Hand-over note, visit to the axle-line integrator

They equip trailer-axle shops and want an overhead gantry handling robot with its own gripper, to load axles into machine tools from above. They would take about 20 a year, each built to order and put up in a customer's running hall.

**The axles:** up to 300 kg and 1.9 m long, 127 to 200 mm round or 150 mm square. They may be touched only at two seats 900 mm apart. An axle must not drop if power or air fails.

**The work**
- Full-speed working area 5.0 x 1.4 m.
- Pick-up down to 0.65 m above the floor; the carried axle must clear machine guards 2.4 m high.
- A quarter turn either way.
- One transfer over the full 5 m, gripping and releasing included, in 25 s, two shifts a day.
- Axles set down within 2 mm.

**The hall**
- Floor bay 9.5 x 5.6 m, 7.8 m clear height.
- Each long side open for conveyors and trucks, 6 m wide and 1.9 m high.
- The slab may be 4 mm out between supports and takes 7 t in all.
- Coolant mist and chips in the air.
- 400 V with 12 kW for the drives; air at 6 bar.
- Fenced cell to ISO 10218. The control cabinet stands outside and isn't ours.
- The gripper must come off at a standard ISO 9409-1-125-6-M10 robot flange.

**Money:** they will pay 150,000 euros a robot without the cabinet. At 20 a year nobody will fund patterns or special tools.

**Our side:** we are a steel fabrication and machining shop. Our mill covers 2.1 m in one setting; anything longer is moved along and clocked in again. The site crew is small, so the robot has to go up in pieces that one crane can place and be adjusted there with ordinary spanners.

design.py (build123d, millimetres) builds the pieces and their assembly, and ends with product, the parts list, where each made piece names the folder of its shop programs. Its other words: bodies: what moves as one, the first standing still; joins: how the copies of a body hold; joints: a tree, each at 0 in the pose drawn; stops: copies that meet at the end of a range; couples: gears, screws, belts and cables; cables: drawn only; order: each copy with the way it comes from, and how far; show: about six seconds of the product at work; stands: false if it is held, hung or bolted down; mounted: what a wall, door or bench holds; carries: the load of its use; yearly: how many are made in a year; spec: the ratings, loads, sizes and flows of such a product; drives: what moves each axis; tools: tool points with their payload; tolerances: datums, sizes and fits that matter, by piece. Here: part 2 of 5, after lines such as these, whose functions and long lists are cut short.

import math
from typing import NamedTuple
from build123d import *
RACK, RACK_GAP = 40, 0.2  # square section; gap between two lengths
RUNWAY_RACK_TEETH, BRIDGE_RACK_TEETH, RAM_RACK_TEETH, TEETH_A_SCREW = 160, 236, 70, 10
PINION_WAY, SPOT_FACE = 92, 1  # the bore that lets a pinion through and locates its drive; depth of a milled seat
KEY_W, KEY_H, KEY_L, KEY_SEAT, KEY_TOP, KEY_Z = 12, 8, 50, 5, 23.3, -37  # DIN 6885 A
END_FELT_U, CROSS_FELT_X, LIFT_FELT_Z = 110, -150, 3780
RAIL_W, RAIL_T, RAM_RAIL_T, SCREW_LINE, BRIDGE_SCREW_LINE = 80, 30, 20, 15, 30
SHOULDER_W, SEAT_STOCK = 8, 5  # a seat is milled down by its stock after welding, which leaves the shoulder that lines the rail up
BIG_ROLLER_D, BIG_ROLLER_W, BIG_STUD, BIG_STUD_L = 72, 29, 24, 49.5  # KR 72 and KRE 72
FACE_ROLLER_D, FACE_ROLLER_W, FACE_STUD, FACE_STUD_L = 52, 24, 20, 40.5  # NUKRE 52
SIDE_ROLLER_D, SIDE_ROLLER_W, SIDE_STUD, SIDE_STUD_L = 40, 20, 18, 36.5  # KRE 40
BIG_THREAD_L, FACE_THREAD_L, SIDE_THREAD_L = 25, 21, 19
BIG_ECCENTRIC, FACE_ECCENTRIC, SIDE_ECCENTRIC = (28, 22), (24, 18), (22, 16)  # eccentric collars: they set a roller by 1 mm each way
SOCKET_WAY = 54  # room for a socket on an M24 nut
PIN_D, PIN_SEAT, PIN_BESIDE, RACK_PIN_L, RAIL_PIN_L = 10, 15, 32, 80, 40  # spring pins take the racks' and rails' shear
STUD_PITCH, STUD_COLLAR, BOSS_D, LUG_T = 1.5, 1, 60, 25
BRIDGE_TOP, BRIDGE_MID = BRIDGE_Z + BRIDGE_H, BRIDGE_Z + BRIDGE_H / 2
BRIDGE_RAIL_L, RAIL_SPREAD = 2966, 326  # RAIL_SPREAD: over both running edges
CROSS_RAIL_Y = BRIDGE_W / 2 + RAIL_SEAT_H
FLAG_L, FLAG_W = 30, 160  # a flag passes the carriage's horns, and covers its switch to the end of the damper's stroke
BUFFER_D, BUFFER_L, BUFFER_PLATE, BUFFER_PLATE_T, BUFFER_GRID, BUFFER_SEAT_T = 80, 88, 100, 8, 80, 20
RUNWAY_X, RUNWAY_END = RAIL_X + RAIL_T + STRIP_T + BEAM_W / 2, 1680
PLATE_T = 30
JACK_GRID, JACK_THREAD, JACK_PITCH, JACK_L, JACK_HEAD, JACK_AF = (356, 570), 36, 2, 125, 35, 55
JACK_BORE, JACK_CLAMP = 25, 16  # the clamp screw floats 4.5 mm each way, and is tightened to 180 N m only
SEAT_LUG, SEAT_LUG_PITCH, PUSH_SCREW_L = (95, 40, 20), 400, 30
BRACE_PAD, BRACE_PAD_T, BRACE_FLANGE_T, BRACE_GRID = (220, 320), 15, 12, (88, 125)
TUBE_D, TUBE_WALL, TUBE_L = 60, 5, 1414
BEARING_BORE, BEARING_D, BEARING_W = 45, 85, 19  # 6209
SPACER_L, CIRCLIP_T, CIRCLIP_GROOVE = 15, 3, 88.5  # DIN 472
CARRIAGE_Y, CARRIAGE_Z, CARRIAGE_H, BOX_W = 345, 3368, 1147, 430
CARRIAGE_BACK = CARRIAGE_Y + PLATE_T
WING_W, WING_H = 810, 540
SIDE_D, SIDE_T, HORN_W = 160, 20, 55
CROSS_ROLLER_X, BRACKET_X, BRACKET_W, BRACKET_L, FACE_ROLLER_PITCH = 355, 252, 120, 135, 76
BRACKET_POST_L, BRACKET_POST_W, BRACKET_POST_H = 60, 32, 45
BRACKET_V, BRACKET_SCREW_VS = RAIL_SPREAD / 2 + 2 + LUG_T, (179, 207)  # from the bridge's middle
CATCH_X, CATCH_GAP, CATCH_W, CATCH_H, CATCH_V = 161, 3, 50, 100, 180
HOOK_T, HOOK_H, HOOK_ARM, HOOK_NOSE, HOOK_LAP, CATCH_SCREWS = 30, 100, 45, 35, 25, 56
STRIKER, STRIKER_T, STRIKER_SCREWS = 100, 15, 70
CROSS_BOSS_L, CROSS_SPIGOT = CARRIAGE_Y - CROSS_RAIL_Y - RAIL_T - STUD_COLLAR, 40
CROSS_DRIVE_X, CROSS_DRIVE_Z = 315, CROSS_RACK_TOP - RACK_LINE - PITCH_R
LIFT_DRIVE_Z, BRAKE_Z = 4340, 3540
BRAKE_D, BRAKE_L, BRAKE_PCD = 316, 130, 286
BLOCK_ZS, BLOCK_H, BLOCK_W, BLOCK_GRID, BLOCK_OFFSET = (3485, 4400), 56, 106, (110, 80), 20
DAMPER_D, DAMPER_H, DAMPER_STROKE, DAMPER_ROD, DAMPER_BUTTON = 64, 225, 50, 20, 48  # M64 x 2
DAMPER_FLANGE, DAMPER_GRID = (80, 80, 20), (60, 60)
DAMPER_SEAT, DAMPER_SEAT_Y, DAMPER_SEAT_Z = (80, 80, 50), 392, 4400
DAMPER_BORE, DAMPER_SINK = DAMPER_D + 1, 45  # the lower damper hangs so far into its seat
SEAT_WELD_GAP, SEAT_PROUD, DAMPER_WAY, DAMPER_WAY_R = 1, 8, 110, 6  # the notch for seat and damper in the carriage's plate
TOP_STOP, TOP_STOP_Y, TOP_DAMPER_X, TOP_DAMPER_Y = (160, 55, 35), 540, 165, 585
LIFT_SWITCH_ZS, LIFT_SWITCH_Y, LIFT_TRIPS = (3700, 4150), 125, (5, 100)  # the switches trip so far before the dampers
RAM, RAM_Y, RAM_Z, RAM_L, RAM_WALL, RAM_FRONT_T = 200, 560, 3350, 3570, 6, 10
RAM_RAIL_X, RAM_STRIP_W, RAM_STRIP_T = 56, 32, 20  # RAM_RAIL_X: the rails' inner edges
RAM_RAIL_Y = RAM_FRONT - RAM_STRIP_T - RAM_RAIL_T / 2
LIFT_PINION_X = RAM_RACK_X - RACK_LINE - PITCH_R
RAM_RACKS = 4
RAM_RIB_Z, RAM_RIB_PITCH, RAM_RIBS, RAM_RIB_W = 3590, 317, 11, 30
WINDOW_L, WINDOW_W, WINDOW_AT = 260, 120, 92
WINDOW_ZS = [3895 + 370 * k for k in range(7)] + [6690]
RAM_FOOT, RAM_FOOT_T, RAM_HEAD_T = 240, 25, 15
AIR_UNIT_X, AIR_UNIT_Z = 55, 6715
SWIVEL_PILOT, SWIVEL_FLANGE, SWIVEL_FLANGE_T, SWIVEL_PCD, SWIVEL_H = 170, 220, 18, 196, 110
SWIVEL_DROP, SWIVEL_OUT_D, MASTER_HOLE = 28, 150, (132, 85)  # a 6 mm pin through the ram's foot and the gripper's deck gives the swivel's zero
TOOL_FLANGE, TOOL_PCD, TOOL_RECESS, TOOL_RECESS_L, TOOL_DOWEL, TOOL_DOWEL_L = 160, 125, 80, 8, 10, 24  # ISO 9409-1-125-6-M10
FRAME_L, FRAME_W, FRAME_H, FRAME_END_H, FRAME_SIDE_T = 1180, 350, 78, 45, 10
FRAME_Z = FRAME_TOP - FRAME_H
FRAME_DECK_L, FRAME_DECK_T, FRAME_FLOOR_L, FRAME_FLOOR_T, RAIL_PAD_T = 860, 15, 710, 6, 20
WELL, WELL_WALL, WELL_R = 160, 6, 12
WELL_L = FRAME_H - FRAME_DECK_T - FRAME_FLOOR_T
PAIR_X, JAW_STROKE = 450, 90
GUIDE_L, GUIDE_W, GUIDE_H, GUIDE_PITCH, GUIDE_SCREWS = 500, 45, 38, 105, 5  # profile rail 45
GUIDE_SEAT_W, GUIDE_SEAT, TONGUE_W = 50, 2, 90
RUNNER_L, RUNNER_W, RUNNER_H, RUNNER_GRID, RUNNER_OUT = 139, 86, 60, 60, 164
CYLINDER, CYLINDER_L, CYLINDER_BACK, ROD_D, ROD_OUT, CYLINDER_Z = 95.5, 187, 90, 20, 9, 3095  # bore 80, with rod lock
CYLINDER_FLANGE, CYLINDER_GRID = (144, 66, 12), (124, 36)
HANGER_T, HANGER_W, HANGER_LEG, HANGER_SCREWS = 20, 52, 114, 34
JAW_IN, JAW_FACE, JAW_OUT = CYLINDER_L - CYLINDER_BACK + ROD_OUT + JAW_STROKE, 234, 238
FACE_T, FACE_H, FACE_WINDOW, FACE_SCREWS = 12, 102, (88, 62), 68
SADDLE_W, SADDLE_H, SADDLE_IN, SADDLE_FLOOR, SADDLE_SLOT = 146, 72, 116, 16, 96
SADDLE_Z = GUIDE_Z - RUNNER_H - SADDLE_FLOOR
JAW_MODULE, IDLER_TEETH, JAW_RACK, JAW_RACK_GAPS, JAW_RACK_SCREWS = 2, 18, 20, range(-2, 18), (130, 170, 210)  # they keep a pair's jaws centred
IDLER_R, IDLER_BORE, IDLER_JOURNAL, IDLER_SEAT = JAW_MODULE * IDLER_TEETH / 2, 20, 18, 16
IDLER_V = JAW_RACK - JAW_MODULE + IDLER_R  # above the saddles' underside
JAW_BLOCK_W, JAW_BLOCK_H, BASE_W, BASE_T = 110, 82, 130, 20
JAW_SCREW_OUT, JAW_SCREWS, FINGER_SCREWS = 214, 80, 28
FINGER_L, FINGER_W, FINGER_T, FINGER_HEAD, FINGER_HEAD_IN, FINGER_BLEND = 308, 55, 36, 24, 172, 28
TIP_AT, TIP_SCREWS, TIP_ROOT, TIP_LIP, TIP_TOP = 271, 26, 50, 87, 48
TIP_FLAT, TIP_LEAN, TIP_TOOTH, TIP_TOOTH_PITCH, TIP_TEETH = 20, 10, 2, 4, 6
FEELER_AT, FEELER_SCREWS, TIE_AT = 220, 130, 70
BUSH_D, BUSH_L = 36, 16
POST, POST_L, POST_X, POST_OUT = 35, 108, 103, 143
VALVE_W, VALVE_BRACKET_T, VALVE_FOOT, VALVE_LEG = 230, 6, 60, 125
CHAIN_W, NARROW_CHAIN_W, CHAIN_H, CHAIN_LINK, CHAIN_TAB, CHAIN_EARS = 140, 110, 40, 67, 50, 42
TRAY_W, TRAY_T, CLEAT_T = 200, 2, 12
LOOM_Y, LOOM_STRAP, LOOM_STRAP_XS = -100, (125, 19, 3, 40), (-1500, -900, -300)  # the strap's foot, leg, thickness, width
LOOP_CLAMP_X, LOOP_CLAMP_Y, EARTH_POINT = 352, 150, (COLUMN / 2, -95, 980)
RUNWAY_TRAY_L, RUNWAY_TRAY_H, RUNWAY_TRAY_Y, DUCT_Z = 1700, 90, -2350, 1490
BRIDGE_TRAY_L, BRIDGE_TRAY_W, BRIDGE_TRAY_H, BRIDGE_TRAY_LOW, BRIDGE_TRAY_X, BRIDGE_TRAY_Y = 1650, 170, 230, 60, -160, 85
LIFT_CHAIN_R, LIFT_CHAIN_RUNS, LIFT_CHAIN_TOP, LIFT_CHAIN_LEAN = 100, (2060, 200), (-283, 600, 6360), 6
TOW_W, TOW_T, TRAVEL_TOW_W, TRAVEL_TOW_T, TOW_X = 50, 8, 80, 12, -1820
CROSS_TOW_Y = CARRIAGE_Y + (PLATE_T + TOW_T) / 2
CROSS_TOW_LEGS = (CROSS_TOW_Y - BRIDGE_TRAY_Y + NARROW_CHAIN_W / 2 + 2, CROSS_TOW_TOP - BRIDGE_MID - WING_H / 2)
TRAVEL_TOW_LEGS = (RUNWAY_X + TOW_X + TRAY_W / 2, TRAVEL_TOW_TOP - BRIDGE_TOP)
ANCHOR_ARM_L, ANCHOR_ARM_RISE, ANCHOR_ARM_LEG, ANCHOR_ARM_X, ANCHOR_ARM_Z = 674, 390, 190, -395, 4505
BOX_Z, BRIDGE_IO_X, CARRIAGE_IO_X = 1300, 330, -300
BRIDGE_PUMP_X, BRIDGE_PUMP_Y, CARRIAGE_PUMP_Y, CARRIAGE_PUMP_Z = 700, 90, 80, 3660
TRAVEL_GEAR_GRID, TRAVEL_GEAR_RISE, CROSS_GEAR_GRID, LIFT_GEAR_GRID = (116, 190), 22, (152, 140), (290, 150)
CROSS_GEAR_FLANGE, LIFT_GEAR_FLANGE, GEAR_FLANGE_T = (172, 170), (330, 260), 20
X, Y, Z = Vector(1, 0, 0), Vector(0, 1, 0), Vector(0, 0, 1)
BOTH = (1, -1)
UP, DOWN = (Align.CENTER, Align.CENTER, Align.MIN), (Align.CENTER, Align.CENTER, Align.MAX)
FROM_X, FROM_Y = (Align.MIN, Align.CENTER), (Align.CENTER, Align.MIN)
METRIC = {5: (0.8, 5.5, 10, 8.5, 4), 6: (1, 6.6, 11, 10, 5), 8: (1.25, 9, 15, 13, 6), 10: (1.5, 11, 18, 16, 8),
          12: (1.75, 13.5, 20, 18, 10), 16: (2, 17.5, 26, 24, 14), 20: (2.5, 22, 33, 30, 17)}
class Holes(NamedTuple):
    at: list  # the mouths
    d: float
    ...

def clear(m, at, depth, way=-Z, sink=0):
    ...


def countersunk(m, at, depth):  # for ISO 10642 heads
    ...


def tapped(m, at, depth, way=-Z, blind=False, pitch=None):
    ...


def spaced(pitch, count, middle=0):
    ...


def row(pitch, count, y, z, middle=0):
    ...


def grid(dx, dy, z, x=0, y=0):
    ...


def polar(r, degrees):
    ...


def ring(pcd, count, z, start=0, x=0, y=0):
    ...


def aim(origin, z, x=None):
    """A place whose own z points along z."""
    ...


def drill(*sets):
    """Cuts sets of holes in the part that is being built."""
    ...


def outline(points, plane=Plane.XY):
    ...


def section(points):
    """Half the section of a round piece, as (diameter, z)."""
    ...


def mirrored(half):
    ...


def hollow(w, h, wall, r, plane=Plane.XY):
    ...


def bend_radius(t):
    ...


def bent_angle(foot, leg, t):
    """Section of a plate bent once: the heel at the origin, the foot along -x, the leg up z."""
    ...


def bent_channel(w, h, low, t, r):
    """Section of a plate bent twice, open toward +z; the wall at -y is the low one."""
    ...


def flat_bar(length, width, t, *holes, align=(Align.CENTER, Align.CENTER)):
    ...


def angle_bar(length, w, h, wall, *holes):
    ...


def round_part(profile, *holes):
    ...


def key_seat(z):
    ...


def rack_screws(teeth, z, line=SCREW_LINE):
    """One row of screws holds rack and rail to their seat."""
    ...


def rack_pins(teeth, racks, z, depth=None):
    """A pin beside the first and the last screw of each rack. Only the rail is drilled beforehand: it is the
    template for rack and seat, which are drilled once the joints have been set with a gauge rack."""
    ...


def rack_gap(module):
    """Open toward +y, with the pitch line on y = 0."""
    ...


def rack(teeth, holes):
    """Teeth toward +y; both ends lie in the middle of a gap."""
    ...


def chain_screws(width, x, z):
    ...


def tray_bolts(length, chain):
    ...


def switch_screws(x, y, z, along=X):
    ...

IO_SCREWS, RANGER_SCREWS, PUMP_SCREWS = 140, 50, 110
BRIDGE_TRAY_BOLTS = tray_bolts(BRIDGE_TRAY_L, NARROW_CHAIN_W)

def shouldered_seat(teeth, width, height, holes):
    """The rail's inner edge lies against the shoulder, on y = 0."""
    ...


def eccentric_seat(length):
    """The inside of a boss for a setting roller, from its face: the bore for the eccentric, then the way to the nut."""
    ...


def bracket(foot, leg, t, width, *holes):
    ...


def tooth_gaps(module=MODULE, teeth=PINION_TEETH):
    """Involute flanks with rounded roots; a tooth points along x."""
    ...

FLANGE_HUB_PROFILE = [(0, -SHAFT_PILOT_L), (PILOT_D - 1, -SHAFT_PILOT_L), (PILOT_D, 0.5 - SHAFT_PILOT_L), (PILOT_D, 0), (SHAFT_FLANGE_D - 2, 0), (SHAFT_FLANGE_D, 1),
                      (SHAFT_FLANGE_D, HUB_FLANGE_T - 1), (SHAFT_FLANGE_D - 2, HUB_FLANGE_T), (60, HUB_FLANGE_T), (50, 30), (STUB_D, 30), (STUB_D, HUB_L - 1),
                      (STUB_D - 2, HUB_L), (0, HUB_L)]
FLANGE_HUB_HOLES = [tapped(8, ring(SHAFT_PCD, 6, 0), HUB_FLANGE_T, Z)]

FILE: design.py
def make_flange_hub():
    return round_part(FLANGE_HUB_PROFILE, *FLANGE_HUB_HOLES)


def make_shaft_tube():
    with BuildPart() as tube:
        with BuildSketch():
            Circle(TUBE_D / 2)
            Circle(TUBE_D / 2 - TUBE_WALL, mode=Mode.SUBTRACT)
        extrude(amount=TUBE_L)
    return tube.part


# ======================================================================== Carriage

WING_V, LIFT_V, BRAKE_V, CROSS_V, DAMPER_SEAT_V = (z - CARRIAGE_Z for z in (BRIDGE_MID, LIFT_DRIVE_Z, BRAKE_Z, CROSS_DRIVE_Z, DAMPER_SEAT_Z))
ROLLER_V = (RAIL_SPREAD + BIG_ROLLER_D) / 2
LEAD_HOLE_X, LEAD_HOLE_Z = -295, 3635
LEAD_HOLE = Holes([(LEAD_HOLE_X, LEAD_HOLE_Z - CARRIAGE_Z, PLATE_T)], 25, PLATE_T)
HOOK_V = RAIL_SPREAD / 2 + CATCH_GAP + HOOK_H / 2
LIFT_BORE, BRAKE_BORE, CROSS_BORE = (LIFT_PINION_X, LIFT_V, PLATE_T), (LIFT_PINION_X, BRAKE_V, PLATE_T), (CROSS_DRIVE_X, CROSS_V, 0)
LIFT_SEAT, CROSS_SEAT = ((w + 4, h + 4, 11) for w, h in (LIFT_GEAR_FLANGE, CROSS_GEAR_FLANGE))
BRAKE_SEAT = BRAKE_D + 4
BRACKET_BOLTS = clear(16, [p for v in BRACKET_SCREW_VS for p in grid(2 * BRACKET_X, 2 * v, 0, y=WING_V)], PLATE_T, Z)
HOOK_BOLTS, CATCH_BOLTS = (clear(12, grid(2 * CATCH_X, CATCH_SCREWS, 0, y=WING_V + v), PLATE_T, Z) for v in (HOOK_V, -CATCH_V))
BOSS_SEATS = Holes(row(2 * CROSS_ROLLER_X, 2, WING_V + ROLLER_V, PLATE_T), CROSS_SPIGOT, PLATE_T)
CARRIAGE_TOOLING = clear(8, grid(200, 260, PLATE_T, y=WING_V), PLATE_T)  # they hold it on the mill
CARRIAGE_PLATE_HOLES = [BRACKET_BOLTS, HOOK_BOLTS, CATCH_BOLTS, BOSS_SEATS, CARRIAGE_TOOLING, LEAD_HOLE,
                        tapped(12, grid(*LIFT_GEAR_GRID, PLATE_T, LIFT_PINION_X, LIFT_V) + ring(BRAKE_PCD, 6, PLATE_T, 30, LIFT_PINION_X, BRAKE_V), PLATE_T),
                        tapped(10, grid(*CROSS_GEAR_GRID, 0, CROSS_DRIVE_X, CROSS_V), PLATE_T, Z),
                        tapped(6, [(CARRIAGE_IO_X, v, 0) for v in spaced(IO_SCREWS, 2, WING_V)], 14, Z, True),
                        tapped(10, [(CROSS_FELT_X, CROSS_V, PLATE_T), (LIFT_PINION_X, LIFT_FELT_Z - CARRIAGE_Z, PLATE_T)], PLATE_T),
                        *[tapped(8, [(s * WING_W / 2, v, PLATE_T / 2) for v in spaced(STRIKER_SCREWS, 2, WING_V)], 17, X * -s, True) for s in BOTH]]


def make_carriage_plate():
    with BuildPart() as plate:
        with BuildSketch():
            Rectangle(BOX_W, CARRIAGE_H, align=FROM_Y)
            with Locations((0, WING_V)):
                Rectangle(WING_W, WING_H)
            with Locations(LIFT_BORE[:2], BRAKE_BORE[:2], CROSS_BORE[:2]):
                Circle(PINION_WAY / 2, mode=Mode.SUBTRACT)
            with Locations(*row(2 * CROSS_ROLLER_X, 2, WING_V - ROLLER_V, 0)):
                Circle(SOCKET_WAY / 2, mode=Mode.SUBTRACT)
            with Locations((0, DAMPER_SEAT_V)):  # takes the damper's seat
                Rectangle(DAMPER_SEAT[0] + 2 * SEAT_WELD_GAP, DAMPER_H, align=FROM_Y, mode=Mode.SUBTRACT)
                with Locations((0, DAMPER_SEAT[2] - SEAT_PROUD)):
                    RectangleRounded(DAMPER_WAY, DAMPER_H, DAMPER_WAY_R, align=FROM_Y, mode=Mode.SUBTRACT)
        extrude(amount=PLATE_T)
        with BuildSketch(Pos(LIFT_BORE)):
            RectangleRounded(*LIFT_SEAT)
        with BuildSketch(Pos(BRAKE_BORE)):
            Circle(BRAKE_SEAT / 2)
        with BuildSketch(Pos(CROSS_BORE)):
            RectangleRounded(*CROSS_SEAT)
        extrude(amount=SPOT_FACE, both=True, mode=Mode.SUBTRACT)
        drill(*CARRIAGE_PLATE_HOLES)
    return plate.part


BLOCK_U, GREASE_HOLE_Y = RAM_RAIL_Y - CARRIAGE_BACK, 20
CARRIAGE_SIDE_HOLES = [tapped(10, [p for z in BLOCK_ZS for p in grid(*BLOCK_GRID, SIDE_T, BLOCK_U + BLOCK_OFFSET, z - CARRIAGE_Z)], SIDE_T),
                       tapped(6, [p for z in LIFT_SWITCH_ZS for p in switch_screws(LIFT_SWITCH_Y, z - CARRIAGE_Z, SIDE_T, Y)], SIDE_T),
                       tapped(6, [(CARRIAGE_PUMP_Y, v, SIDE_T) for v in spaced(PUMP_SCREWS, 2, CARRIAGE_PUMP_Z - CARRIAGE_Z)], SIDE_T),
                       Holes([(GREASE_HOLE_Y, LIFT_FELT_Z - CARRIAGE_Z, SIDE_T)], 8, SIDE_T)]


def make_carriage_side():
    with BuildPart() as side:
        with BuildSketch():
            Rectangle(SIDE_D, CARRIAGE_H, align=Align.MIN)
            with Locations(*[(0, z - CARRIAGE_Z) for z in BLOCK_ZS]):
                RectangleRounded(2 * BLOCK_U + BLOCK_W + 1, BLOCK_H + 1, 5, mode=Mode.SUBTRACT)
        extrude(amount=SIDE_T)
        drill(*CARRIAGE_SIDE_HOLES)
    return side.part


DAMPER_SEAT_HOLES = [tapped(10, grid(*DAMPER_GRID, DAMPER_SEAT[2]), 20, blind=True)]
BOSS_SPIGOT = CROSS_SPIGOT - 0.1
CARRIAGE_BOSS_PROFILE = [(0, -PLATE_T), (BOSS_SPIGOT - 2, -PLATE_T), (BOSS_SPIGOT, 1 - PLATE_T), (BOSS_SPIGOT, 0), (BOSS_D, 0), (BOSS_D, CROSS_BOSS_L - 1),
                         (BOSS_D - 2, CROSS_BOSS_L), (0, CROSS_BOSS_L)]
STUD_SEAT_L = BIG_STUD_L - BIG_THREAD_L + 2  # bored for the stud's shank; its thread follows
CARRIAGE_BOSS_HOLES = [Holes([(0, 0, CROSS_BOSS_L)], BIG_STUD, STUD_SEAT_L),
                       tapped(BIG_STUD, [(0, 0, CROSS_BOSS_L - STUD_SEAT_L)], BIG_THREAD_L + 1, blind=True, pitch=STUD_PITCH)]
SETTING_BOSS_D = BOSS_D + 10
SETTING_BOSS_PROFILE = [(SETTING_BOSS_D - 2, 0), (SETTING_BOSS_D, 1), (SETTING_BOSS_D, CROSS_BOSS_L - 1), (SETTING_BOSS_D - 2, CROSS_BOSS_L), *eccentric_seat(CROSS_BOSS_L)]
RAIL_NEAR = CARRIAGE_Y - CROSS_RAIL_Y - RAIL_T  # from the carriage's plate to the rails
ROLLER_BRACKET_HOLES = [Holes(grid(RAIL_T + FACE_ROLLER_D, FACE_ROLLER_PITCH, LUG_T, RAIL_NEAR + RAIL_T / 2), FACE_ECCENTRIC[0], LUG_T, reamed=True),
                        tapped(16, [(0, 0, BRACKET_V - v) for v in BRACKET_SCREW_VS], 34, X, True)]
CATCH_HOOK_HOLES = [tapped(12, [(0, v, HOOK_T / 2) for v in spaced(CATCH_SCREWS, 2)], 24, X, True)]
CATCH_BLOCK_HOLES = [tapped(12, row(CATCH_SCREWS, 2, 0, 0), 24, Z, True)]
STRIKER_PLATE_HOLES = [clear(8, row(STRIKER_SCREWS, 2, 0, STRIKER_T), STRIKER_T, sink=9)]


def make_carriage_horn():
    return flat_bar(SIDE_D, HORN_W, SIDE_T, align=FROM_X)


def make_top_stop():  # meets the damper on the ram's foot
    return flat_bar(*TOP_STOP)


def make_damper_seat():
    return flat_bar(*DAMPER_SEAT, Holes([(0, 0, 0)], DAMPER_BORE, DAMPER_SEAT[2], Z), *DAMPER_SEAT_HOLES)


def make_setting_boss():
    return round_part(SETTING_BOSS_PROFILE)


def make_carriage_boss():
    return round_part(CARRIAGE_BOSS_PROFILE, *CARRIAGE_BOSS_HOLES)


def make_roller_bracket():  # two rollers on each face of the rail: 1.9 kN each at rest, 30 kN in a travel buffer stop with the loaded ram down
    with BuildPart() as block:
        with BuildSketch():
            Rectangle(BRACKET_L, BRACKET_W, align=FROM_X)
        extrude(amount=LUG_T)
        with BuildSketch():  # the heel
            Rectangle(BRACKET_POST_L, BRACKET_POST_W, align=FROM_X)
        extrude(amount=-BRACKET_POST_H)
        drill(*ROLLER_BRACKET_HOLES)
    return block.part


def make_catch_hook():  # reaches behind the upper rail without touching it, and holds the carriage if a face roller breaks
    throat, under = RAIL_NEAR + RAIL_T + CATCH_GAP, -HOOK_H / 2
    nose, low = throat + HOOK_NOSE, under - CATCH_GAP - HOOK_LAP
    with BuildPart() as hook:
        with BuildSketch() as side:
            add(outline([(0, under), (throat, under), (throat, low), (nose, low), (nose, under + HOOK_ARM), (20, HOOK_H / 2), (0, HOOK_H / 2)]))
            fillet(side.vertices().sort_by_distance((throat, under))[0], CATCH_GAP + 1)
        extrude(amount=HOOK_T, dir=Z)
        drill(*CATCH_HOOK_HOLES)
    return hook.part


def make_catch_block():  # does the same between the carriage's plate and the lower rail
    return flat_bar(CATCH_H, CATCH_W, RAIL_NEAR - CATCH_GAP, *CATCH_BLOCK_HOLES)


def make_striker_plate():  # meets the whole face of a cross buffer
    return flat_bar(STRIKER, STRIKER, STRIKER_T, *STRIKER_PLATE_HOLES)


# ======================================================================== Ram

AIR_UNIT_SCREWS = 130
RAM_BACK_HOLES = [tapped(6, row(AIR_UNIT_SCREWS, 2, -AIR_UNIT_X, 0, AIR_UNIT_Z - RAM_Z), RAM_WALL, Z)]
WINDOW_R = 40


def make_ram_side():  # the ram is welded from plates: the mill cannot reach along a 3.6 m tube
    with BuildPart() as side:
        with BuildSketch():
            Rectangle(RAM_L, RAM - RAM_FRONT_T, align=Align.MIN)
            with Locations(*[(z - RAM_Z, WINDOW_AT) for z in WINDOW_ZS]):
                RectangleRounded(WINDOW_L, WINDOW_W, WINDOW_R, mode=Mode.SUBTRACT)
        extrude(amount=RAM_WALL)
    return side.part


def make_ram_back():
    return flat_bar(RAM_L, RAM - 2 * RAM_WALL, RAM_WALL, *RAM_BACK_HOLES, align=FROM_X)


def make_ram_front():
    return flat_bar(RAM_L, RAM, RAM_FRONT_T, align=FROM_X)


RAM_RAIL_L, RAM_STRIP_RACKS = 3518, RAM_RACKS // 2
RAM_STRIP_TEETH = RAM_STRIP_RACKS * RAM_RACK_TEETH
RAM_STRIP_HOLES = [tapped(10, rack_screws(RAM_STRIP_TEETH, RAM_STRIP_T), RAM_STRIP_T), rack_pins(RAM_RACK_TEETH, RAM_STRIP_RACKS, RAM_STRIP_T)]
RAM_RAIL_HOLES = [countersunk(10, rack_screws(RAM_RACKS * RAM_RACK_TEETH, RAM_RAIL_T), RAM_RAIL_T), rack_pins(RAM_RACK_TEETH, RAM_RACKS, RAM_RAIL_T)]
RAM_RACK_HOLES = [clear(10, rack_screws(RAM_RACK_TEETH, RACK), RACK, sink=11), rack_pins(RAM_RACK_TEETH, 1, RACK)]


def make_ram_strip():
    return shouldered_seat(RAM_STRIP_TEETH, RAM_STRIP_W, RAM_STRIP_T, RAM_STRIP_HOLES)


def make_ram_rail():
    return flat_bar(RAM_RAIL_L, RAIL_W, RAM_RAIL_T, *RAM_RAIL_HOLES, align=FROM_Y)


def make_ram_rack():
    return rack(RAM_RACK_TEETH, RAM_RACK_HOLES)


def make_ram_rib():
    return flat_bar(2 * (RAM_RAIL_X - SHOULDER_W), RAM_RIB_W, RAM_STRIP_T)


def make_switch_flag():
    return flat_bar(FLAG_L, FLAG_W, RAM_STRIP_T, align=FROM_X)


CASE_DOWEL, TOOL_DOWEL_AT, EAR_W, EAR_Y = polar(SWIVEL_PCD / 2, 45), (TOOL_PCD / 2, 0), 120, 40
TOP_DAMPER_AT, EAR_L = (TOP_DAMPER_X, TOP_DAMPER_Y - RAM_Y), TOP_DAMPER_X + DAMPER_FLANGE[0] / 2 + 5  # from the ram's middle
RAM_FOOT_HOLES = [tapped(10, ring(SWIVEL_PCD, 8, 0, 22.5) + grid(*DAMPER_GRID, 0, *TOP_DAMPER_AT), RAM_FOOT_T, Z),
                  Holes([(*CASE_DOWEL, 0)], TOOL_DOWEL, RAM_FOOT_T, Z, reamed=True), Holes([(*MASTER_HOLE, 0)], 6, RAM_FOOT_T, Z, reamed=True)]
RAM_FOOT_TIES = clear(6, grid(RAM_FOOT - 20, RAM_FOOT - 20, RAM_FOOT_T), RAM_FOOT_T)  # for cable ties


def make_ram_foot():
    with BuildPart() as foot:
        with BuildSketch():
            RectangleRounded(RAM_FOOT, RAM_FOOT, 10)
            with Locations((0, EAR_Y)):
                RectangleRounded(EAR_L, EAR_W, 10, align=FROM_X)  # carries the damper for the stroke's upper end
            Circle(SWIVEL_PILOT / 2, mode=Mode.SUBTRACT)
        extrude(amount=RAM_FOOT_T)
        drill(*RAM_FOOT_HOLES, RAM_FOOT_TIES)
    return foot.part


HEAD_REACH, HEAD_W, HEAD_GUSSET_T, HEAD_GUSSETS = 125, 120, 8, 80  # the gussets pass either side of the damper


def make_ram_head():  # its tongue lands on the carriage's damper
    with BuildPart() as head:
        with BuildSketch():
            Rectangle(RAM, RAM)
            with Locations((0, -(RAM + HEAD_REACH) / 2)):
                Rectangle(HEAD_W, HEAD_REACH)
        extrude(amount=RAM_HEAD_T)
    return head.part


def make_head_gusset():
    with BuildPart() as gusset:
        extrude(outline([(0, 0), (HEAD_REACH - 5, 0), (HEAD_REACH - 5, 15), (20, 90), (0, 90)]), HEAD_GUSSET_T, Z)
    return gusset.part


# ======================================================================== Gripper

def make_frame_side():
    with BuildPart() as side:
        extrude(outline(mirrored([(FRAME_FLOOR_L / 2, 0), (FRAME_FLOOR_L / 2, RAIL_PAD_T), (FRAME_L / 2, RAIL_PAD_T),
                                  (FRAME_L / 2, FRAME_END_H), (FRAME_DECK_L / 2, FRAME_H)])), FRAME_SIDE_T, Z)
        drill(Holes(row(500, 2, 57, FRAME_SIDE_T), 10, FRAME_SIDE_T))  # vents
    return side.part


TOOL_SEAT, TOOL_SEAT_Z = TOOL_FLANGE + 4, FRAME_DECK_T - SPOT_FACE
FRAME_DECK_HOLES = [clear(10, ring(TOOL_PCD, 6, 0, 30), FRAME_DECK_T, Z),
                    Holes([(*TOOL_DOWEL_AT, 0)], TOOL_DOWEL, FRAME_DECK_T, Z, reamed=True), Holes([(*MASTER_HOLE, FRAME_DECK_T)], 6, FRAME_DECK_T, reamed=True),
                    tapped(6, [(LOOP_CLAMP_X + y, x, z) for x, y, z in chain_screws(NARROW_CHAIN_W, LOOP_CLAMP_Y, FRAME_DECK_T)], FRAME_DECK_T)]


def make_frame_deck():
    with BuildPart() as deck:
        with BuildSketch():
            Rectangle(FRAME_DECK_L, FRAME_W - 2 * FRAME_SIDE_T)
            Circle(TOOL_RECESS / 2, mode=Mode.SUBTRACT)
        extrude(amount=FRAME_DECK_T)
        with Locations((0, 0, TOOL_SEAT_Z)):
            Cylinder(TOOL_SEAT / 2, SPOT_FACE, align=UP, mode=Mode.SUBTRACT)
        drill(*FRAME_DECK_HOLES)
    return deck.part


RING_PRESS, RING_SLIP, RING_BORE, RING_IN, RING_OUT = TOOL_RECESS + 0.06, TOOL_RECESS - 0.04, 60, 12, TOOL_RECESS_L - 2
CENTRING_RING_PROFILE = [(RING_BORE, -RING_IN), (RING_PRESS - 2, -RING_IN), (RING_PRESS, 1 - RING_IN), (RING_PRESS, -1), (RING_SLIP, -0.5), (RING_SLIP, RING_OUT - 1),
                         (RING_SLIP - 2, RING_OUT), (RING_BORE + 1, RING_OUT), (RING_BORE, RING_OUT - 0.5)]


def make_centring_ring():
    return round_part(CENTRING_RING_PROFILE)


def make_frame_floor():
    with BuildPart() as floor:
        with BuildSketch():
            Rectangle(FRAME_FLOOR_L, FRAME_W - 2 * FRAME_SIDE_T)
            RectangleRounded(WELL - 2 * WELL_WALL, WELL - 2 * WELL_WALL, WELL_R - WELL_WALL, mode=Mode.SUBTRACT)
        extrude(amount=FRAME_FLOOR_T)
        drill(Holes([(-320, -20, FRAME_FLOOR_T), (135, -130, FRAME_FLOOR_T)], 12, FRAME_FLOOR_T))  # drains
    return floor.part


def make_frame_well():  # lines the opening through which the swivel's screws are reached
    with BuildPart() as well:
        extrude(hollow(WELL, WELL, WELL_WALL, WELL_R), WELL_L)
    return well.part


PAD_IN, PAD_OUT = FRAME_FLOOR_L / 2 - PAIR_X, FRAME_L / 2 - PAIR_X
VALVE_HEEL, VALVE_SCREW_X, VALVE_SCREWS, VALVE_DROP = PAD_OUT + 15, 43, 190, 70
RAIL_PAD_HOLES = [clear(8, [(POST_X, s * POST_OUT, RAIL_PAD_T) for s in BOTH], RAIL_PAD_T),
                  tapped(12, [(0, y, GUIDE_SEAT) for y in spaced(GUIDE_PITCH, GUIDE_SCREWS)], RAIL_PAD_T - GUIDE_SEAT, Z),
                  tapped(10, grid(CYLINDER_GRID[0], HANGER_SCREWS, 0), RAIL_PAD_T, Z),
                  tapped(6, [(VALVE_HEEL - VALVE_SCREW_X, y, RAIL_PAD_T) for y in spaced(VALVE_SCREWS, 2)], RAIL_PAD_T),
                  *[tapped(8, row(FACE_SCREWS, 2, s * JAW_FACE, RAIL_PAD_T / 2), 19, Y * -s, True) for s in BOTH]]


def make_rail_pad():
    with BuildPart() as pad:
        with BuildSketch():
            with Locations(((PAD_IN + PAD_OUT) / 2, 0)):
                Rectangle(PAD_OUT - PAD_IN, FRAME_W)
            Rectangle(TONGUE_W, 2 * JAW_FACE)  # carries the rail's ends
        extrude(amount=RAIL_PAD_T)
        Box(GUIDE_SEAT_W, 2 * JAW_FACE, GUIDE_SEAT, align=UP, mode=Mode.SUBTRACT)
        drill(*RAIL_PAD_HOLES)
    return pad.part


HANGER_AXIS, HANGER_FILLET = CYLINDER_Z - FRAME_Z, 11  # heights are from the rail pad

CYLINDER_HANGER_HOLES = [clear(10, row(HANGER_SCREWS, 2, -HANGER_LEG, HANGER_T / 2), HANGER_LEG, Y),
                         tapped(8, [(CYLINDER_BACK, v, HANGER_T / 2) for v in spaced(CYLINDER_GRID[1], 2, HANGER_AXIS)], 16, -X, True),
                         Holes([(0, SADDLE_Z + IDLER_V - FRAME_Z, HANGER_T)], IDLER_SEAT, HANGER_T, reamed=True)]


def make_cylinder_hanger():  # one each side of the cylinder; its leg stands between the shut saddles
    leg, top, low = HANGER_W / 2, HANGER_AXIS + 41, HANGER_AXIS - CYLINDER_FLANGE[1] / 2
    corners = [(leg, top), (leg + 6, -HANGER_LEG)]
    with BuildPart() as hanger:
        with BuildSketch() as side:
            add(outline([(-leg, 0), (-leg, -HANGER_LEG), corners[1], (CYLINDER_BACK - 32, low), (CYLINDER_BACK, low), (CYLINDER_BACK, top), corners[0], (leg, 0)]))
            fillet([side.vertices().sort_by_distance(p)[0] for p in corners], HANGER_FILLET)
        extrude(amount=HANGER_T, dir=Z)
        drill(*CYLINDER_HANGER_HOLES)
    return hanger.part


def jaw_screws(pitch, z):
    return [(JAW_SCREW_OUT, y, z) for y in spaced(pitch, 2)]


ROD_V = CYLINDER_Z - SADDLE_Z
JAW_SADDLE_HOLES = [clear(10, grid(RUNNER_GRID, RUNNER_GRID, 0, RUNNER_OUT), SADDLE_FLOOR, Z, sink=10),
                    tapped(12, jaw_screws(JAW_SCREWS, 0), SADDLE_FLOOR, Z),
                    *[tapped(8, [(out, s * SADDLE_W / 2, IDLER_V + s * (IDLER_V - JAW_RACK / 2)) for out in JAW_RACK_SCREWS], 17, Y * -s, True) for s in BOTH]]
JAW_BLOCK_HOLES = [clear(12, jaw_screws(JAW_SCREWS, 0), JAW_BLOCK_H), clear(12, [(JAW_FACE, 0, ROD_V)], JAW_FACE - JAW_IN, -X)]
FINGER_BASE_HOLES = [clear(12, jaw_screws(JAW_SCREWS, 0), BASE_T, Z, sink=7), clear(12, jaw_screws(FINGER_SCREWS, BASE_T), BASE_T, sink=12.5)]
JAW_FACE_HOLES = [clear(8, row(FACE_SCREWS, 2, RAIL_PAD_T / 2, FACE_T), FACE_T, sink=8)]
JAW_RACK_HOLES = [clear(8, [(out, JAW_RACK / 2, JAW_RACK) for out in JAW_RACK_SCREWS], JAW_RACK)]


def make_jaw_saddle():
    with BuildPart() as saddle:
        with BuildSketch(Plane.YZ.offset(SADDLE_IN)):
            Rectangle(SADDLE_W, SADDLE_H, align=FROM_Y)
            with Locations((0, SADDLE_FLOOR)):
                Rectangle(SADDLE_SLOT, SADDLE_H, align=FROM_Y, mode=Mode.SUBTRACT)
        extrude(amount=JAW_FACE - SADDLE_IN)
        drill(*JAW_SADDLE_HOLES)
    return saddle.part


JAW_PITCH, JAW_RACK_RELIEF = math.pi * JAW_MODULE, 1
JAW_RACK_TIP, JAW_RACK_END = -17, 220


def make_jaw_rack():  # one saddle's runs over the idler and the other's under it
    with BuildPart() as bar:
        with BuildSketch():
            with Locations((JAW_RACK_TIP, 0)):
                Rectangle(JAW_RACK_END - JAW_RACK_TIP, JAW_RACK, align=Align.MIN)
            with Locations(*[(k * JAW_PITCH, JAW_RACK - JAW_MODULE) for k in JAW_RACK_GAPS]):
                add(rack_gap(JAW_MODULE), mode=Mode.SUBTRACT)
        extrude(amount=JAW_RACK)
        with Locations((JAW_RACK_TIP, 0)):  # clears the other saddle
            Box(SADDLE_IN - JAW_RACK_TIP, JAW_RACK, JAW_RACK_RELIEF, align=Align.MIN, mode=Mode.SUBTRACT)
        drill(*JAW_RACK_HOLES)
    return bar.part


IDLER_TIP, IDLER_PLAY = 2 * (IDLER_R + JAW_MODULE), 0.2
JAW_IDLER_PROFILE = [(IDLER_BORE + 1, 0), (IDLER_TIP - 1, 0), (IDLER_TIP, 0.5), (IDLER_TIP, JAW_RACK - 0.5), (IDLER_TIP - 1, JAW_RACK), (IDLER_BORE + 1, JAW_RACK),
                     (IDLER_BORE, JAW_RACK - 0.5), (IDLER_BORE, 0.5)]
PIN_PRESS, PIN_RUN, PIN_HEAD = IDLER_SEAT + 0.04, IDLER_JOURNAL - 0.04, JAW_RACK + 2 * IDLER_PLAY
IDLER_PIN_PROFILE = [(0, -HANGER_T), (PIN_PRESS - 2, -HANGER_T), (PIN_PRESS, 1 - HANGER_T), (PIN_PRESS, 0), (PIN_RUN, 0), (PIN_RUN, PIN_HEAD), (26, PIN_HEAD),
                     (26, PIN_HEAD + 2.5), (25, PIN_HEAD + 3), (0, PIN_HEAD + 3)]


def make_jaw_idler():
    with BuildPart() as idler:
        revolve(section(JAW_IDLER_PROFILE), Axis.Z)
        extrude(tooth_gaps(JAW_MODULE, IDLER_TEETH), JAW_RACK, Z, mode=Mode.SUBTRACT)
    return idler.part


def make_idler_pin():
    return round_part(IDLER_PIN_PROFILE)


def make_jaw_block():
    with BuildPart() as block:
        with Locations(((JAW_IN + JAW_FACE) / 2, 0)):
            Box(JAW_FACE - JAW_IN, JAW_BLOCK_W, JAW_BLOCK_H, align=DOWN)
        drill(*JAW_BLOCK_HOLES)
    return block.part


def make_jaw_face():  # closes the rail's end; the runner is greased through its window
    with BuildPart() as plate:
        with BuildSketch():
            with Locations((0, RAIL_PAD_T - FACE_H / 2)):
                Rectangle(SADDLE_W, FACE_H)
            with Locations((0, -FACE_WINDOW[1] / 2)):
                RectangleRounded(*FACE_WINDOW, 4, mode=Mode.SUBTRACT)
            RectangleRounded(GUIDE_SEAT_W, 2 * GUIDE_SEAT + 2, 1, mode=Mode.SUBTRACT)
        extrude(amount=FACE_T)
        drill(*JAW_FACE_HOLES)
    return plate.part


BUSH_SEAT = 4
ROD_BUSH_BOLT = clear(12, [(0, 0, BUSH_SEAT)], BUSH_SEAT)
ROD_BUSH_PROFILE = [(ROD_BUSH_BOLT.d, 0), (BUSH_D - 1, 0), (BUSH_D, 0.5), (BUSH_D, BUSH_L - 1), (BUSH_D - 2, BUSH_L), (22, BUSH_L), (22, BUSH_SEAT), (ROD_BUSH_BOLT.d, BUSH_SEAT)]


def make_rod_bush():
    return round_part(ROD_BUSH_PROFILE)


def make_finger_base():
    with BuildPart() as base:
        with Locations(((JAW_IN + JAW_OUT) / 2, 0)):
            Box(JAW_OUT - JAW_IN, BASE_W, BASE_T, align=UP)
        drill(*FINGER_BASE_HOLES)
    return base.part


FINGER_IN = JAW_OUT - FINGER_T
FINGER_HOLES = [tapped(12, [(JAW_SCREW_OUT, 0, z) for z in spaced(FINGER_SCREWS, 2, FINGER_W / 2)], 26, -Y, True),
                tapped(10, [(FINGER_IN, -TIP_AT, z) for z in spaced(TIP_SCREWS, 2, FINGER_W / 2)], FINGER_T, X),
                *[tapped(5, [(JAW_OUT - FINGER_T / 2, y, z) for y in spaced(FEELER_SCREWS, 2, -FEELER_AT)], 10, way, True) for z, way in ((FINGER_W, -Z), (0, Z))]]


def make_finger():
    with BuildPart() as finger:
        with BuildSketch() as side:
            add(outline([(FINGER_HEAD_IN, 0), (FINGER_HEAD_IN, -FINGER_HEAD - 8), (FINGER_IN, -FINGER_HEAD - 8), (FINGER_IN, -FINGER_L), (JAW_OUT, -FINGER_L), (JAW_OUT, 0)]))
            fillet(side.vertices().sort_by_distance((FINGER_IN, -FINGER_HEAD))[0], FINGER_BLEND)
        extrude(amount=FINGER_W, dir=Z)
        drill(*FINGER_HOLES)
    return finger.part


FINGER_TIP_HOLES = [clear(10, [(-TIP_ROOT, 0, z) for z in spaced(TIP_SCREWS, 2, FINGER_W / 2)], TIP_ROOT, X, sink=11)]


TIP_FILLET, TIP_LAND = 11, 5
TIP_GROOVES = [TIP_TOOTH_PITCH * (k + 1) + 2 for k in range(TIP_TEETH)]  # from each side


def tip_vee(beyond=0):
    """The lower flank, at 45 degrees, reaches under the axle; the upper one leans over it."""
    reach, rise = TIP_LIP - TIP_ROOT + beyond, TIP_TOP - TIP_FLAT / 2 + beyond
    return [(-TIP_ROOT - reach, -TIP_FLAT / 2 - reach), (-TIP_ROOT, -TIP_FLAT / 2), (-TIP_ROOT, TIP_FLAT / 2),
            (-TIP_ROOT - rise * math.tan(math.radians(TIP_LEAN)), TIP_FLAT / 2 + rise)]


def tip_mouth(deeper=0):
    """The room in front of the V."""
    vee = tip_vee(30)
    with BuildSketch() as mouth:
        add(outline([*vee, (-2 * TIP_LIP, vee[-1][1]), (-2 * TIP_LIP, vee[0][1])]))
        fillet(mouth.vertices().sort_by_distance((-TIP_ROOT, 0))[:2], TIP_FILLET)
        if deeper:
            offset(amount=deeper, kind=Kind.INTERSECTION)
    return mouth.sketch


def make_finger_tip():  # for axles 127 to 200 round or 150 square; saw teeth hold them lengthwise
    low = tip_vee()[0][1] - TIP_LAND
    with BuildPart() as tip:
        with Locations((-TIP_LIP, low)):
            Box(TIP_LIP, TIP_TOP - low, FINGER_W, align=Align.MIN)
        extrude(tip_mouth(), FINGER_W, Z, mode=Mode.SUBTRACT)
        groove = extrude(tip_mouth(TIP_TOOTH), TIP_TOOTH_PITCH, Z, taper=30, mode=Mode.PRIVATE)
        with Locations(*[(0, 0, FINGER_W - z) for z in TIP_GROOVES]):
            add(groove, mode=Mode.SUBTRACT)
        with Locations(*[(0, 0, z) for z in TIP_GROOVES]):
            add(groove.mirror(Plane.XY), mode=Mode.SUBTRACT)
        with Locations(*[aim(p, -X) for p in FINGER_TIP_HOLES[0].at]):  # the counterbores run out through the fillets
            Cylinder(FINGER_TIP_HOLES[0].sink[0] / 2, TIP_FILLET, align=UP, mode=Mode.SUBTRACT)
        drill(*FINGER_TIP_HOLES)
    return tip.part


SENSOR_POST_HOLES = [tapped(8, [(0, 0, POST_L)], 18, blind=True), tapped(6, switch_screws(0, 0, 0), 14, Z, True)]


def make_sensor_post():
    return flat_bar(POST, POST, POST_L, *SENSOR_POST_HOLES)


VALVE_BRACKET = (VALVE_FOOT, VALVE_LEG, VALVE_BRACKET_T, VALVE_W)
VALVE_BRACKET_HOLES = [clear(6, [(-VALVE_SCREW_X, y, 0) for y in spaced(VALVE_SCREWS, 2)], VALVE_BRACKET_T, Z),
                       tapped(6, [(0, y, VALVE_DROP) for y in spaced(VALVE_SCREWS, 2)], VALVE_BRACKET_T, -X)]


def make_valve_bracket():
    return bracket(*VALVE_BRACKET, *VALVE_BRACKET_HOLES)


# ======================================================================== Trays and tow arms

TRAY_CLEAT_HOLES = [tapped(6, chain_screws(CHAIN_W, 0, CLEAT_T), CLEAT_T)]


def make_tray_cleat():
    return flat_bar(40, TRAY_W, CLEAT_T, *TRAY_CLEAT_HOLES)


RUNWAY_TRAY_BOLTS = tray_bolts(RUNWAY_TRAY_L, CHAIN_W)
BRIDGE_TRAY_EYE = Holes([(350, BRIDGE_TRAY_W / 2, 135)], 12, TRAY_T, -Y)


def tray(length, width, height, low, *holes):
    with BuildPart() as part:
        extrude(bent_channel(width, height, low, TRAY_T, bend_radius(TRAY_T)), length, X)
        drill(*holes)
    return part.part


def make_runway_tray():
    return tray(RUNWAY_TRAY_L, TRAY_W, RUNWAY_TRAY_H, RUNWAY_TRAY_H, RUNWAY_TRAY_BOLTS)


def make_bridge_tray():
    return tray(BRIDGE_TRAY_L, BRIDGE_TRAY_W, BRIDGE_TRAY_H, BRIDGE_TRAY_LOW, BRIDGE_TRAY_BOLTS, BRIDGE_TRAY_EYE)


def tow_screws(reach, chain, t):
    return [tapped(6, [(y - reach, x, z) for x, y, z in chain_screws(chain, 0, t)], t)]


TRAVEL_TOW_ARM_HOLES = tow_screws(RUNWAY_X + TOW_X, CHAIN_W, TRAVEL_TOW_T)
CROSS_TOW_ARM_HOLES = tow_screws(CROSS_TOW_Y - BRIDGE_TRAY_Y, NARROW_CHAIN_W - CHAIN_EARS, TOW_T)
ANCHOR_ARM_HOLES = [tapped(6, [(0, 0, LIFT_CHAIN_TOP[0] - ANCHOR_ARM_X + p[1]) for p in chain_screws(NARROW_CHAIN_W, 0, 0)], TOW_T, -X)]
TRAVEL_TOW_ARM, CROSS_TOW_ARM = (*TRAVEL_TOW_LEGS, TRAVEL_TOW_T, TRAVEL_TOW_W), (*CROSS_TOW_LEGS, TOW_T, TOW_W)


def make_travel_tow_arm():
    return bracket(*TRAVEL_TOW_ARM, *TRAVEL_TOW_ARM_HOLES)


def make_cross_tow_arm():
    return bracket(*CROSS_TOW_ARM, *CROSS_TOW_ARM_HOLES)


def make_loom_strap():  # the cables on the bridge's deck are tied to it
    return bracket(*LOOM_STRAP)


ANCHOR_ARM_FOOT = 80
ANCHOR_ARM_WEB = [(-ANCHOR_ARM_FOOT, -TOW_W / 2), (-ANCHOR_ARM_FOOT, TOW_W / 2), (-ANCHOR_ARM_L, 25 - ANCHOR_ARM_RISE), (-ANCHOR_ARM_L, -75 - ANCHOR_ARM_RISE)]


def make_anchor_arm():  # carries the lift chain's fixed end
    with BuildPart() as arm:
        extrude(bent_angle(ANCHOR_ARM_FOOT, ANCHOR_ARM_LEG, TOW_T), TOW_W / 2, both=True)
        extrude(outline(ANCHOR_ARM_WEB), TOW_T, Z)
        drill(*ANCHOR_ARM_HOLES)
    return arm.part


CHAIN_BRACKET_L, CHAIN_BRACKET_SECTION = 265, (100, 50, 6)
CHAIN_BRACKET_X = -(RAM + CHAIN_BRACKET_L) / 2
CHAIN_BRACKET_HOLES = [tapped(6, [(CHAIN_BRACKET_X - LIFT_CHAIN_TOP[0] + y, x, z) for k in (0.5, 1.5)
                                  for x, y, z in chain_screws(NARROW_CHAIN_W, k * CHAIN_TAB, 0)], CHAIN_BRACKET_SECTION[2], Z)]


def make_chain_bracket():
    return angle_bar(CHAIN_BRACKET_L, *CHAIN_BRACKET_SECTION, *CHAIN_BRACKET_HOLES)


BOX_GRID = (180, 330)
BOX_PLATE_HOLES = [tapped(8, grid(*BOX_GRID, BRACE_PAD_T), BRACE_PAD_T)]


def make_box_plate():
    return flat_bar(220, 370, BRACE_PAD_T, *BOX_PLATE_HOLES)


# ======================================================================== Bought: standard parts

def make_screw(m, length):  # ISO 4762
    head, key = METRIC[m][3:]
    with BuildPart() as screw:
        revolve(section([(0, -length), (m - 1.2, -length), (m, 0.6 - length), (m, 0), (head, 0), (head, 0.9 * m), (head - 0.2 * m, m), (0, m)]), Axis.Z)
        with BuildSketch(Plane.XY.offset(m)):
            RegularPolygon(key / 2, 6, major_radius=False)
        extrude(amount=-0.55 * m, mode=Mode.SUBTRACT)
    return screw.part


def countersunk_screw(m, length, key):  # ISO 10642
    head = round(2.24 * m, 1)
    with BuildPart() as screw:
        revolve(section([(0, -length), (m - 1.6, -length), (m, 0.8 - length), (m, (m - head) / 2), (head, 0), (0, 0)]), Axis.Z)
        with BuildSketch():
            RegularPolygon(key / 2, 6, major_radius=False)
        extrude(amount=-0.7 * key, mode=Mode.SUBTRACT)
    return screw.part


def make_end_screw():
    return countersunk_screw(8, 25, 5)


def make_bridge_rail_screw():
    return countersunk_screw(10, 45, 6)


def make_ram_rail_screw():
    return countersunk_screw(10, 35, 6)


def make_push_screw():  # ISO 4026
    with BuildPart() as screw:
        revolve(section([(0, -PUSH_SCREW_L), (10.8, -PUSH_SCREW_L), (12, 0.6 - PUSH_SCREW_L), (12, 0), (0, 0)]), Axis.Z)
        with BuildSketch():
            RegularPolygon(3, 6, major_radius=False)
        extrude(amount=-8, mode=Mode.SUBTRACT)
    return screw.part


JACK_WASHER_BOLT, BRACE_WASHER_BOLT = clear(JACK_CLAMP, [(0, 0, 6)], 6), clear(12, [(0, 0, 5)], 5)


def thick_washer(d, bolt):  # DIN 6340
    return round_part([(bolt.d - 0.5, 0), (d, 0), (d, bolt.depth), (bolt.d - 0.5, bolt.depth)])


def make_jack_washer():
    return thick_washer(45, JACK_WASHER_BOLT)


def make_brace_washer():
    return thick_washer(35, BRACE_WASHER_BOLT)


LUG_BOLT, LUG_END = clear(6, [(0, 0, 1.3)], 1.3), (-22, 0, 4)
LOCK_WASHER_BOLT = clear(6, [(0, 0, 0.7)], 0.7)


def make_earth_lug():
    with BuildPart() as lug:
        Cylinder(6.5, LUG_BOLT.depth, align=UP)
        with Locations(aim(LUG_END, X)):
            Cylinder(3.8, 16.5, align=UP)
        drill(LUG_BOLT)
    return lug.part


def make_lock_washer():  # DIN 6798 A, M6, drawn pressed flat
    with BuildPart() as washer:
        with BuildSketch():
            Circle(5.5)
            with PolarLocations(5.5, 12):
                Rectangle(2, 0.6, mode=Mode.SUBTRACT)
        extrude(amount=LOCK_WASHER_BOLT.depth)
        drill(LOCK_WASHER_BOLT)
    return washer.part


def make_dowel():  # ISO 2338 12 x 50
    return round_part([(0, 0), (9.6, 0), (12, 1.2), (12, 48.8), (9.6, 50), (0, 50)])


def make_swivel_dowel():  # ISO 2338
    return round_part([(0, 0), (TOOL_DOWEL - 2, 0), (TOOL_DOWEL, 1), (TOOL_DOWEL, TOOL_DOWEL_L - 1), (TOOL_DOWEL - 2, TOOL_DOWEL_L), (0, TOOL_DOWEL_L)])


def make_idler_bush():
    return round_part([(IDLER_JOURNAL, 0), (IDLER_BORE - 0.4, 0), (IDLER_BORE, 0.6), (IDLER_BORE, JAW_RACK - 0.6), (IDLER_BORE - 0.4, JAW_RACK), (IDLER_JOURNAL, JAW_RACK)])


def make_hole_plug():  # its thin skirt is squeezed into the bore
    return round_part([(0, 0), (SOCKET_WAY - 2.4, 0), (SOCKET_WAY - 2.4, -12), (SOCKET_WAY - 1, -12), (SOCKET_WAY + 0.6, -10), (SOCKET_WAY, 0),
                       (SOCKET_WAY + 4, 0), (SOCKET_WAY + 3, 1), (0, 1)])


def spring_pin(length):  # ISO 8752: 0.5 oversize as sold, for a drilled hole; drawn as fitted
    with BuildPart() as pin:
        revolve(section([(6, 0), (PIN_D - 1, 0), (PIN_D, 2), (PIN_D, length - 2), (PIN_D - 1, length), (6, length)]), Axis.Z)
        Box(PIN_D, 1, length, align=(*FROM_X, Align.MIN), mode=Mode.SUBTRACT)
    return pin.part


def make_rack_pin():
    return spring_pin(RACK_PIN_L)


def make_rail_pin():
    return spring_pin(RAIL_PIN_L)


def make_key():
    with BuildPart() as key:
        extrude(key_seat(0), KEY_H, X)
    return key.part


BEARING_SPLIT = 65


def make_bearing_inner():
    return round_part([(BEARING_BORE + 2, 0), (57, 0), (57, 1), (BEARING_SPLIT, 1), (BEARING_SPLIT, BEARING_W - 1), (57, BEARING_W - 1), (57, BEARING_W),
                       (BEARING_BORE + 2, BEARING_W), (BEARING_BORE, BEARING_W - 1), (BEARING_BORE, 1)])


def make_bearing_outer():
    return round_part([(BEARING_SPLIT + 0.1, 0), (BEARING_D - 2, 0), (BEARING_D, 1), (BEARING_D, BEARING_W - 1), (BEARING_D - 2, BEARING_W), (BEARING_SPLIT + 0.1, BEARING_W)])


def make_circlip():
    with BuildPart() as clip:
        with BuildSketch():
            Circle(CIRCLIP_GROOVE / 2)
            with Locations((1.5, 0)):
                Circle(CIRCLIP_GROOVE / 2 - 5.5, mode=Mode.SUBTRACT)
            Rectangle(CIRCLIP_GROOVE, 22, align=FROM_X, mode=Mode.SUBTRACT)
        extrude(amount=CIRCLIP_T)
    return clip.part


def roller_stud(d, width, stud, length, eccentric=None):
    """A cam follower's stud: its shoulder on z = 0, the roller above it. An eccentric collar is drawn on centre"""
    race, top = 0.6 * d, width + STUD_COLLAR
    with BuildPart() as part:
        revolve(section([(0, -length), (stud - 2, -length), (stud, 1 - length), (stud, 0), (race, 0), (race, top), (0, top)]), Axis.Z)
        if eccentric:
            Cylinder((eccentric[0] - 0.04) / 2, eccentric[1], align=DOWN)
        with BuildSketch(Plane.XY.offset(top), Plane.XY.offset(-length)):
            RegularPolygon(stud / 4, 6, major_radius=False)
        extrude(amount=8, both=True, mode=Mode.SUBTRACT)
    return part.part


def roller_ring(d, width):
    race, low, top = 0.6 * d + 0.1, STUD_COLLAR, width + STUD_COLLAR
    return round_part([(race, low), (d - 2, low), (d, low + 1), (d, top - 1), (d - 2, top), (race, top)])


def make_track_roller_stud():
    return roller_stud(BIG_ROLLER_D, BIG_ROLLER_W, BIG_STUD, BIG_STUD_L)


def make_track_roller():
    return roller_ring(BIG_ROLLER_D, BIG_ROLLER_W)


def make_setting_roller_stud():
    return roller_stud(BIG_ROLLER_D, BIG_ROLLER_W, BIG_STUD, BIG_STUD_L, BIG_ECCENTRIC)


def make_setting_roller():
    return make_track_roller()


def make_side_roller_stud():
    return roller_stud(SIDE_ROLLER_D, SIDE_ROLLER_W, SIDE_STUD, SIDE_STUD_L, SIDE_ECCENTRIC)


def make_side_roller():
    return roller_ring(SIDE_ROLLER_D, SIDE_ROLLER_W)


def make_face_roller_stud():
    return roller_stud(FACE_ROLLER_D, FACE_ROLLER_W, FACE_STUD, FACE_STUD_L, FACE_ECCENTRIC)


def make_face_roller():
    return roller_ring(FACE_ROLLER_D, FACE_ROLLER_W)


JACK_NUT_THREAD = tapped(JACK_THREAD, [(0, 0, 18)], 18, pitch=JACK_PITCH)
FACE_NUT_THREAD = tapped(FACE_STUD, [(0, 0, 10)], 10, pitch=STUD_PITCH)
STUD_NUT_THREAD = tapped(SIDE_STUD, [(0, 0, 9)], 9, pitch=STUD_PITCH)
BIG_NUT_THREAD = tapped(BIG_STUD, [(0, 0, 21.5)], 21.5, pitch=STUD_PITCH)


def hexagon_nut(flats, thread):
    with BuildPart() as nut:
        with BuildSketch():
            RegularPolygon(flats / 2, 6, major_radius=False)
        extrude(amount=thread.depth)
        drill(thread)
    return nut.part


def make_stud_nut():
    return hexagon_nut(27, STUD_NUT_THREAD)


def make_face_nut():
    return hexagon_nut(30, FACE_NUT_THREAD)


def make_jack_nut():
    return hexagon_nut(JACK_AF, JACK_NUT_THREAD)


def make_big_nut():
    return hexagon_nut(36, BIG_NUT_THREAD)


BLOCK_FLANGE_T = 12
BLOCK_EDGE = RAM_RAIL_X + RAIL_W - BOX_W / 2  # the rail's edge, under the flange
ROLLER_BLOCK_BOLTS = clear(10, grid(*BLOCK_GRID, BLOCK_FLANGE_T, BLOCK_OFFSET), BLOCK_FLANGE_T, sink=5)


def make_roller_block():  # three sealed rollers: one on each face of the rail, and one on its edge, whose eccentric sets the rack's mesh
    with BuildPart() as block:
        with BuildSketch():
            RectangleRounded(BLOCK_W, BLOCK_H, 5)
        extrude(amount=BLOCK_EDGE + 3)
        with BuildSketch():
            with Locations((BLOCK_OFFSET - 5, 0)):
                RectangleRounded(170, 104, 10)
        extrude(amount=BLOCK_FLANGE_T)
        with Locations((0, 0, BLOCK_FLANGE_T)):
            Cylinder(32, 4, align=UP)  # eccentric adjuster
            Cylinder(22, 8, mode=Mode.SUBTRACT)
        with Locations(aim((0, 0, BLOCK_EDGE + 26), X)):
            Cylinder(26, RAM_RAIL_T - 2)
        with Locations(*row(RAM_RAIL_T + SIDE_ROLLER_D, 2, 0, BLOCK_EDGE - 2)):
            Cylinder(SIDE_ROLLER_D / 2, SIDE_ROLLER_W, align=DOWN)
            Cylinder(SIDE_STUD / 2, 6, align=UP)
        drill(ROLLER_BLOCK_BOLTS)
    return block.part


BUFFER_BOLTS = clear(8, grid(BUFFER_GRID, BUFFER_GRID, BUFFER_PLATE_T), BUFFER_PLATE_T)


def make_buffer_plate():
    return flat_bar(BUFFER_PLATE, BUFFER_PLATE, BUFFER_PLATE_T, BUFFER_BOLTS)


def make_buffer():
    with BuildPart() as buffer:
        with Locations((0, 0, BUFFER_PLATE_T)):
            Cylinder(BUFFER_D / 2, BUFFER_L - BUFFER_PLATE_T, align=UP)
        fillet(buffer.edges().sort_by(Axis.Z)[-1], 4)
        with Locations(Location((0, 0, BUFFER_L), (0, 0, 45))):
            with GridLocations(12, 0, 5, 1):
                Box(4, BUFFER_D, 2, align=DOWN, mode=Mode.SUBTRACT)  # ribbed face
    return buffer.part


DAMPER_BOLTS = clear(10, grid(*DAMPER_GRID, DAMPER_FLANGE[2]), DAMPER_FLANGE[2])


def make_lift_buffer():
    """Body and piston rod are drawn as one piece"""
    body, button = DAMPER_H - DAMPER_STROKE - 14, DAMPER_H - 12
    return round_part([(0, 0), (DAMPER_D - 2, 0), (DAMPER_D, 1), (DAMPER_D, body - 1), (DAMPER_D - 2, body), (DAMPER_ROD, body), (DAMPER_ROD, button),
                       (DAMPER_BUTTON, button), (DAMPER_BUTTON, DAMPER_H - 1), (DAMPER_BUTTON - 2, DAMPER_H), (0, DAMPER_H)])


def make_damper_flange():  # comes locked on the damper's threaded body
    return flat_bar(*DAMPER_FLANGE, Holes([(0, 0, 0)], DAMPER_D, DAMPER_FLANGE[2], Z), DAMPER_BOLTS)
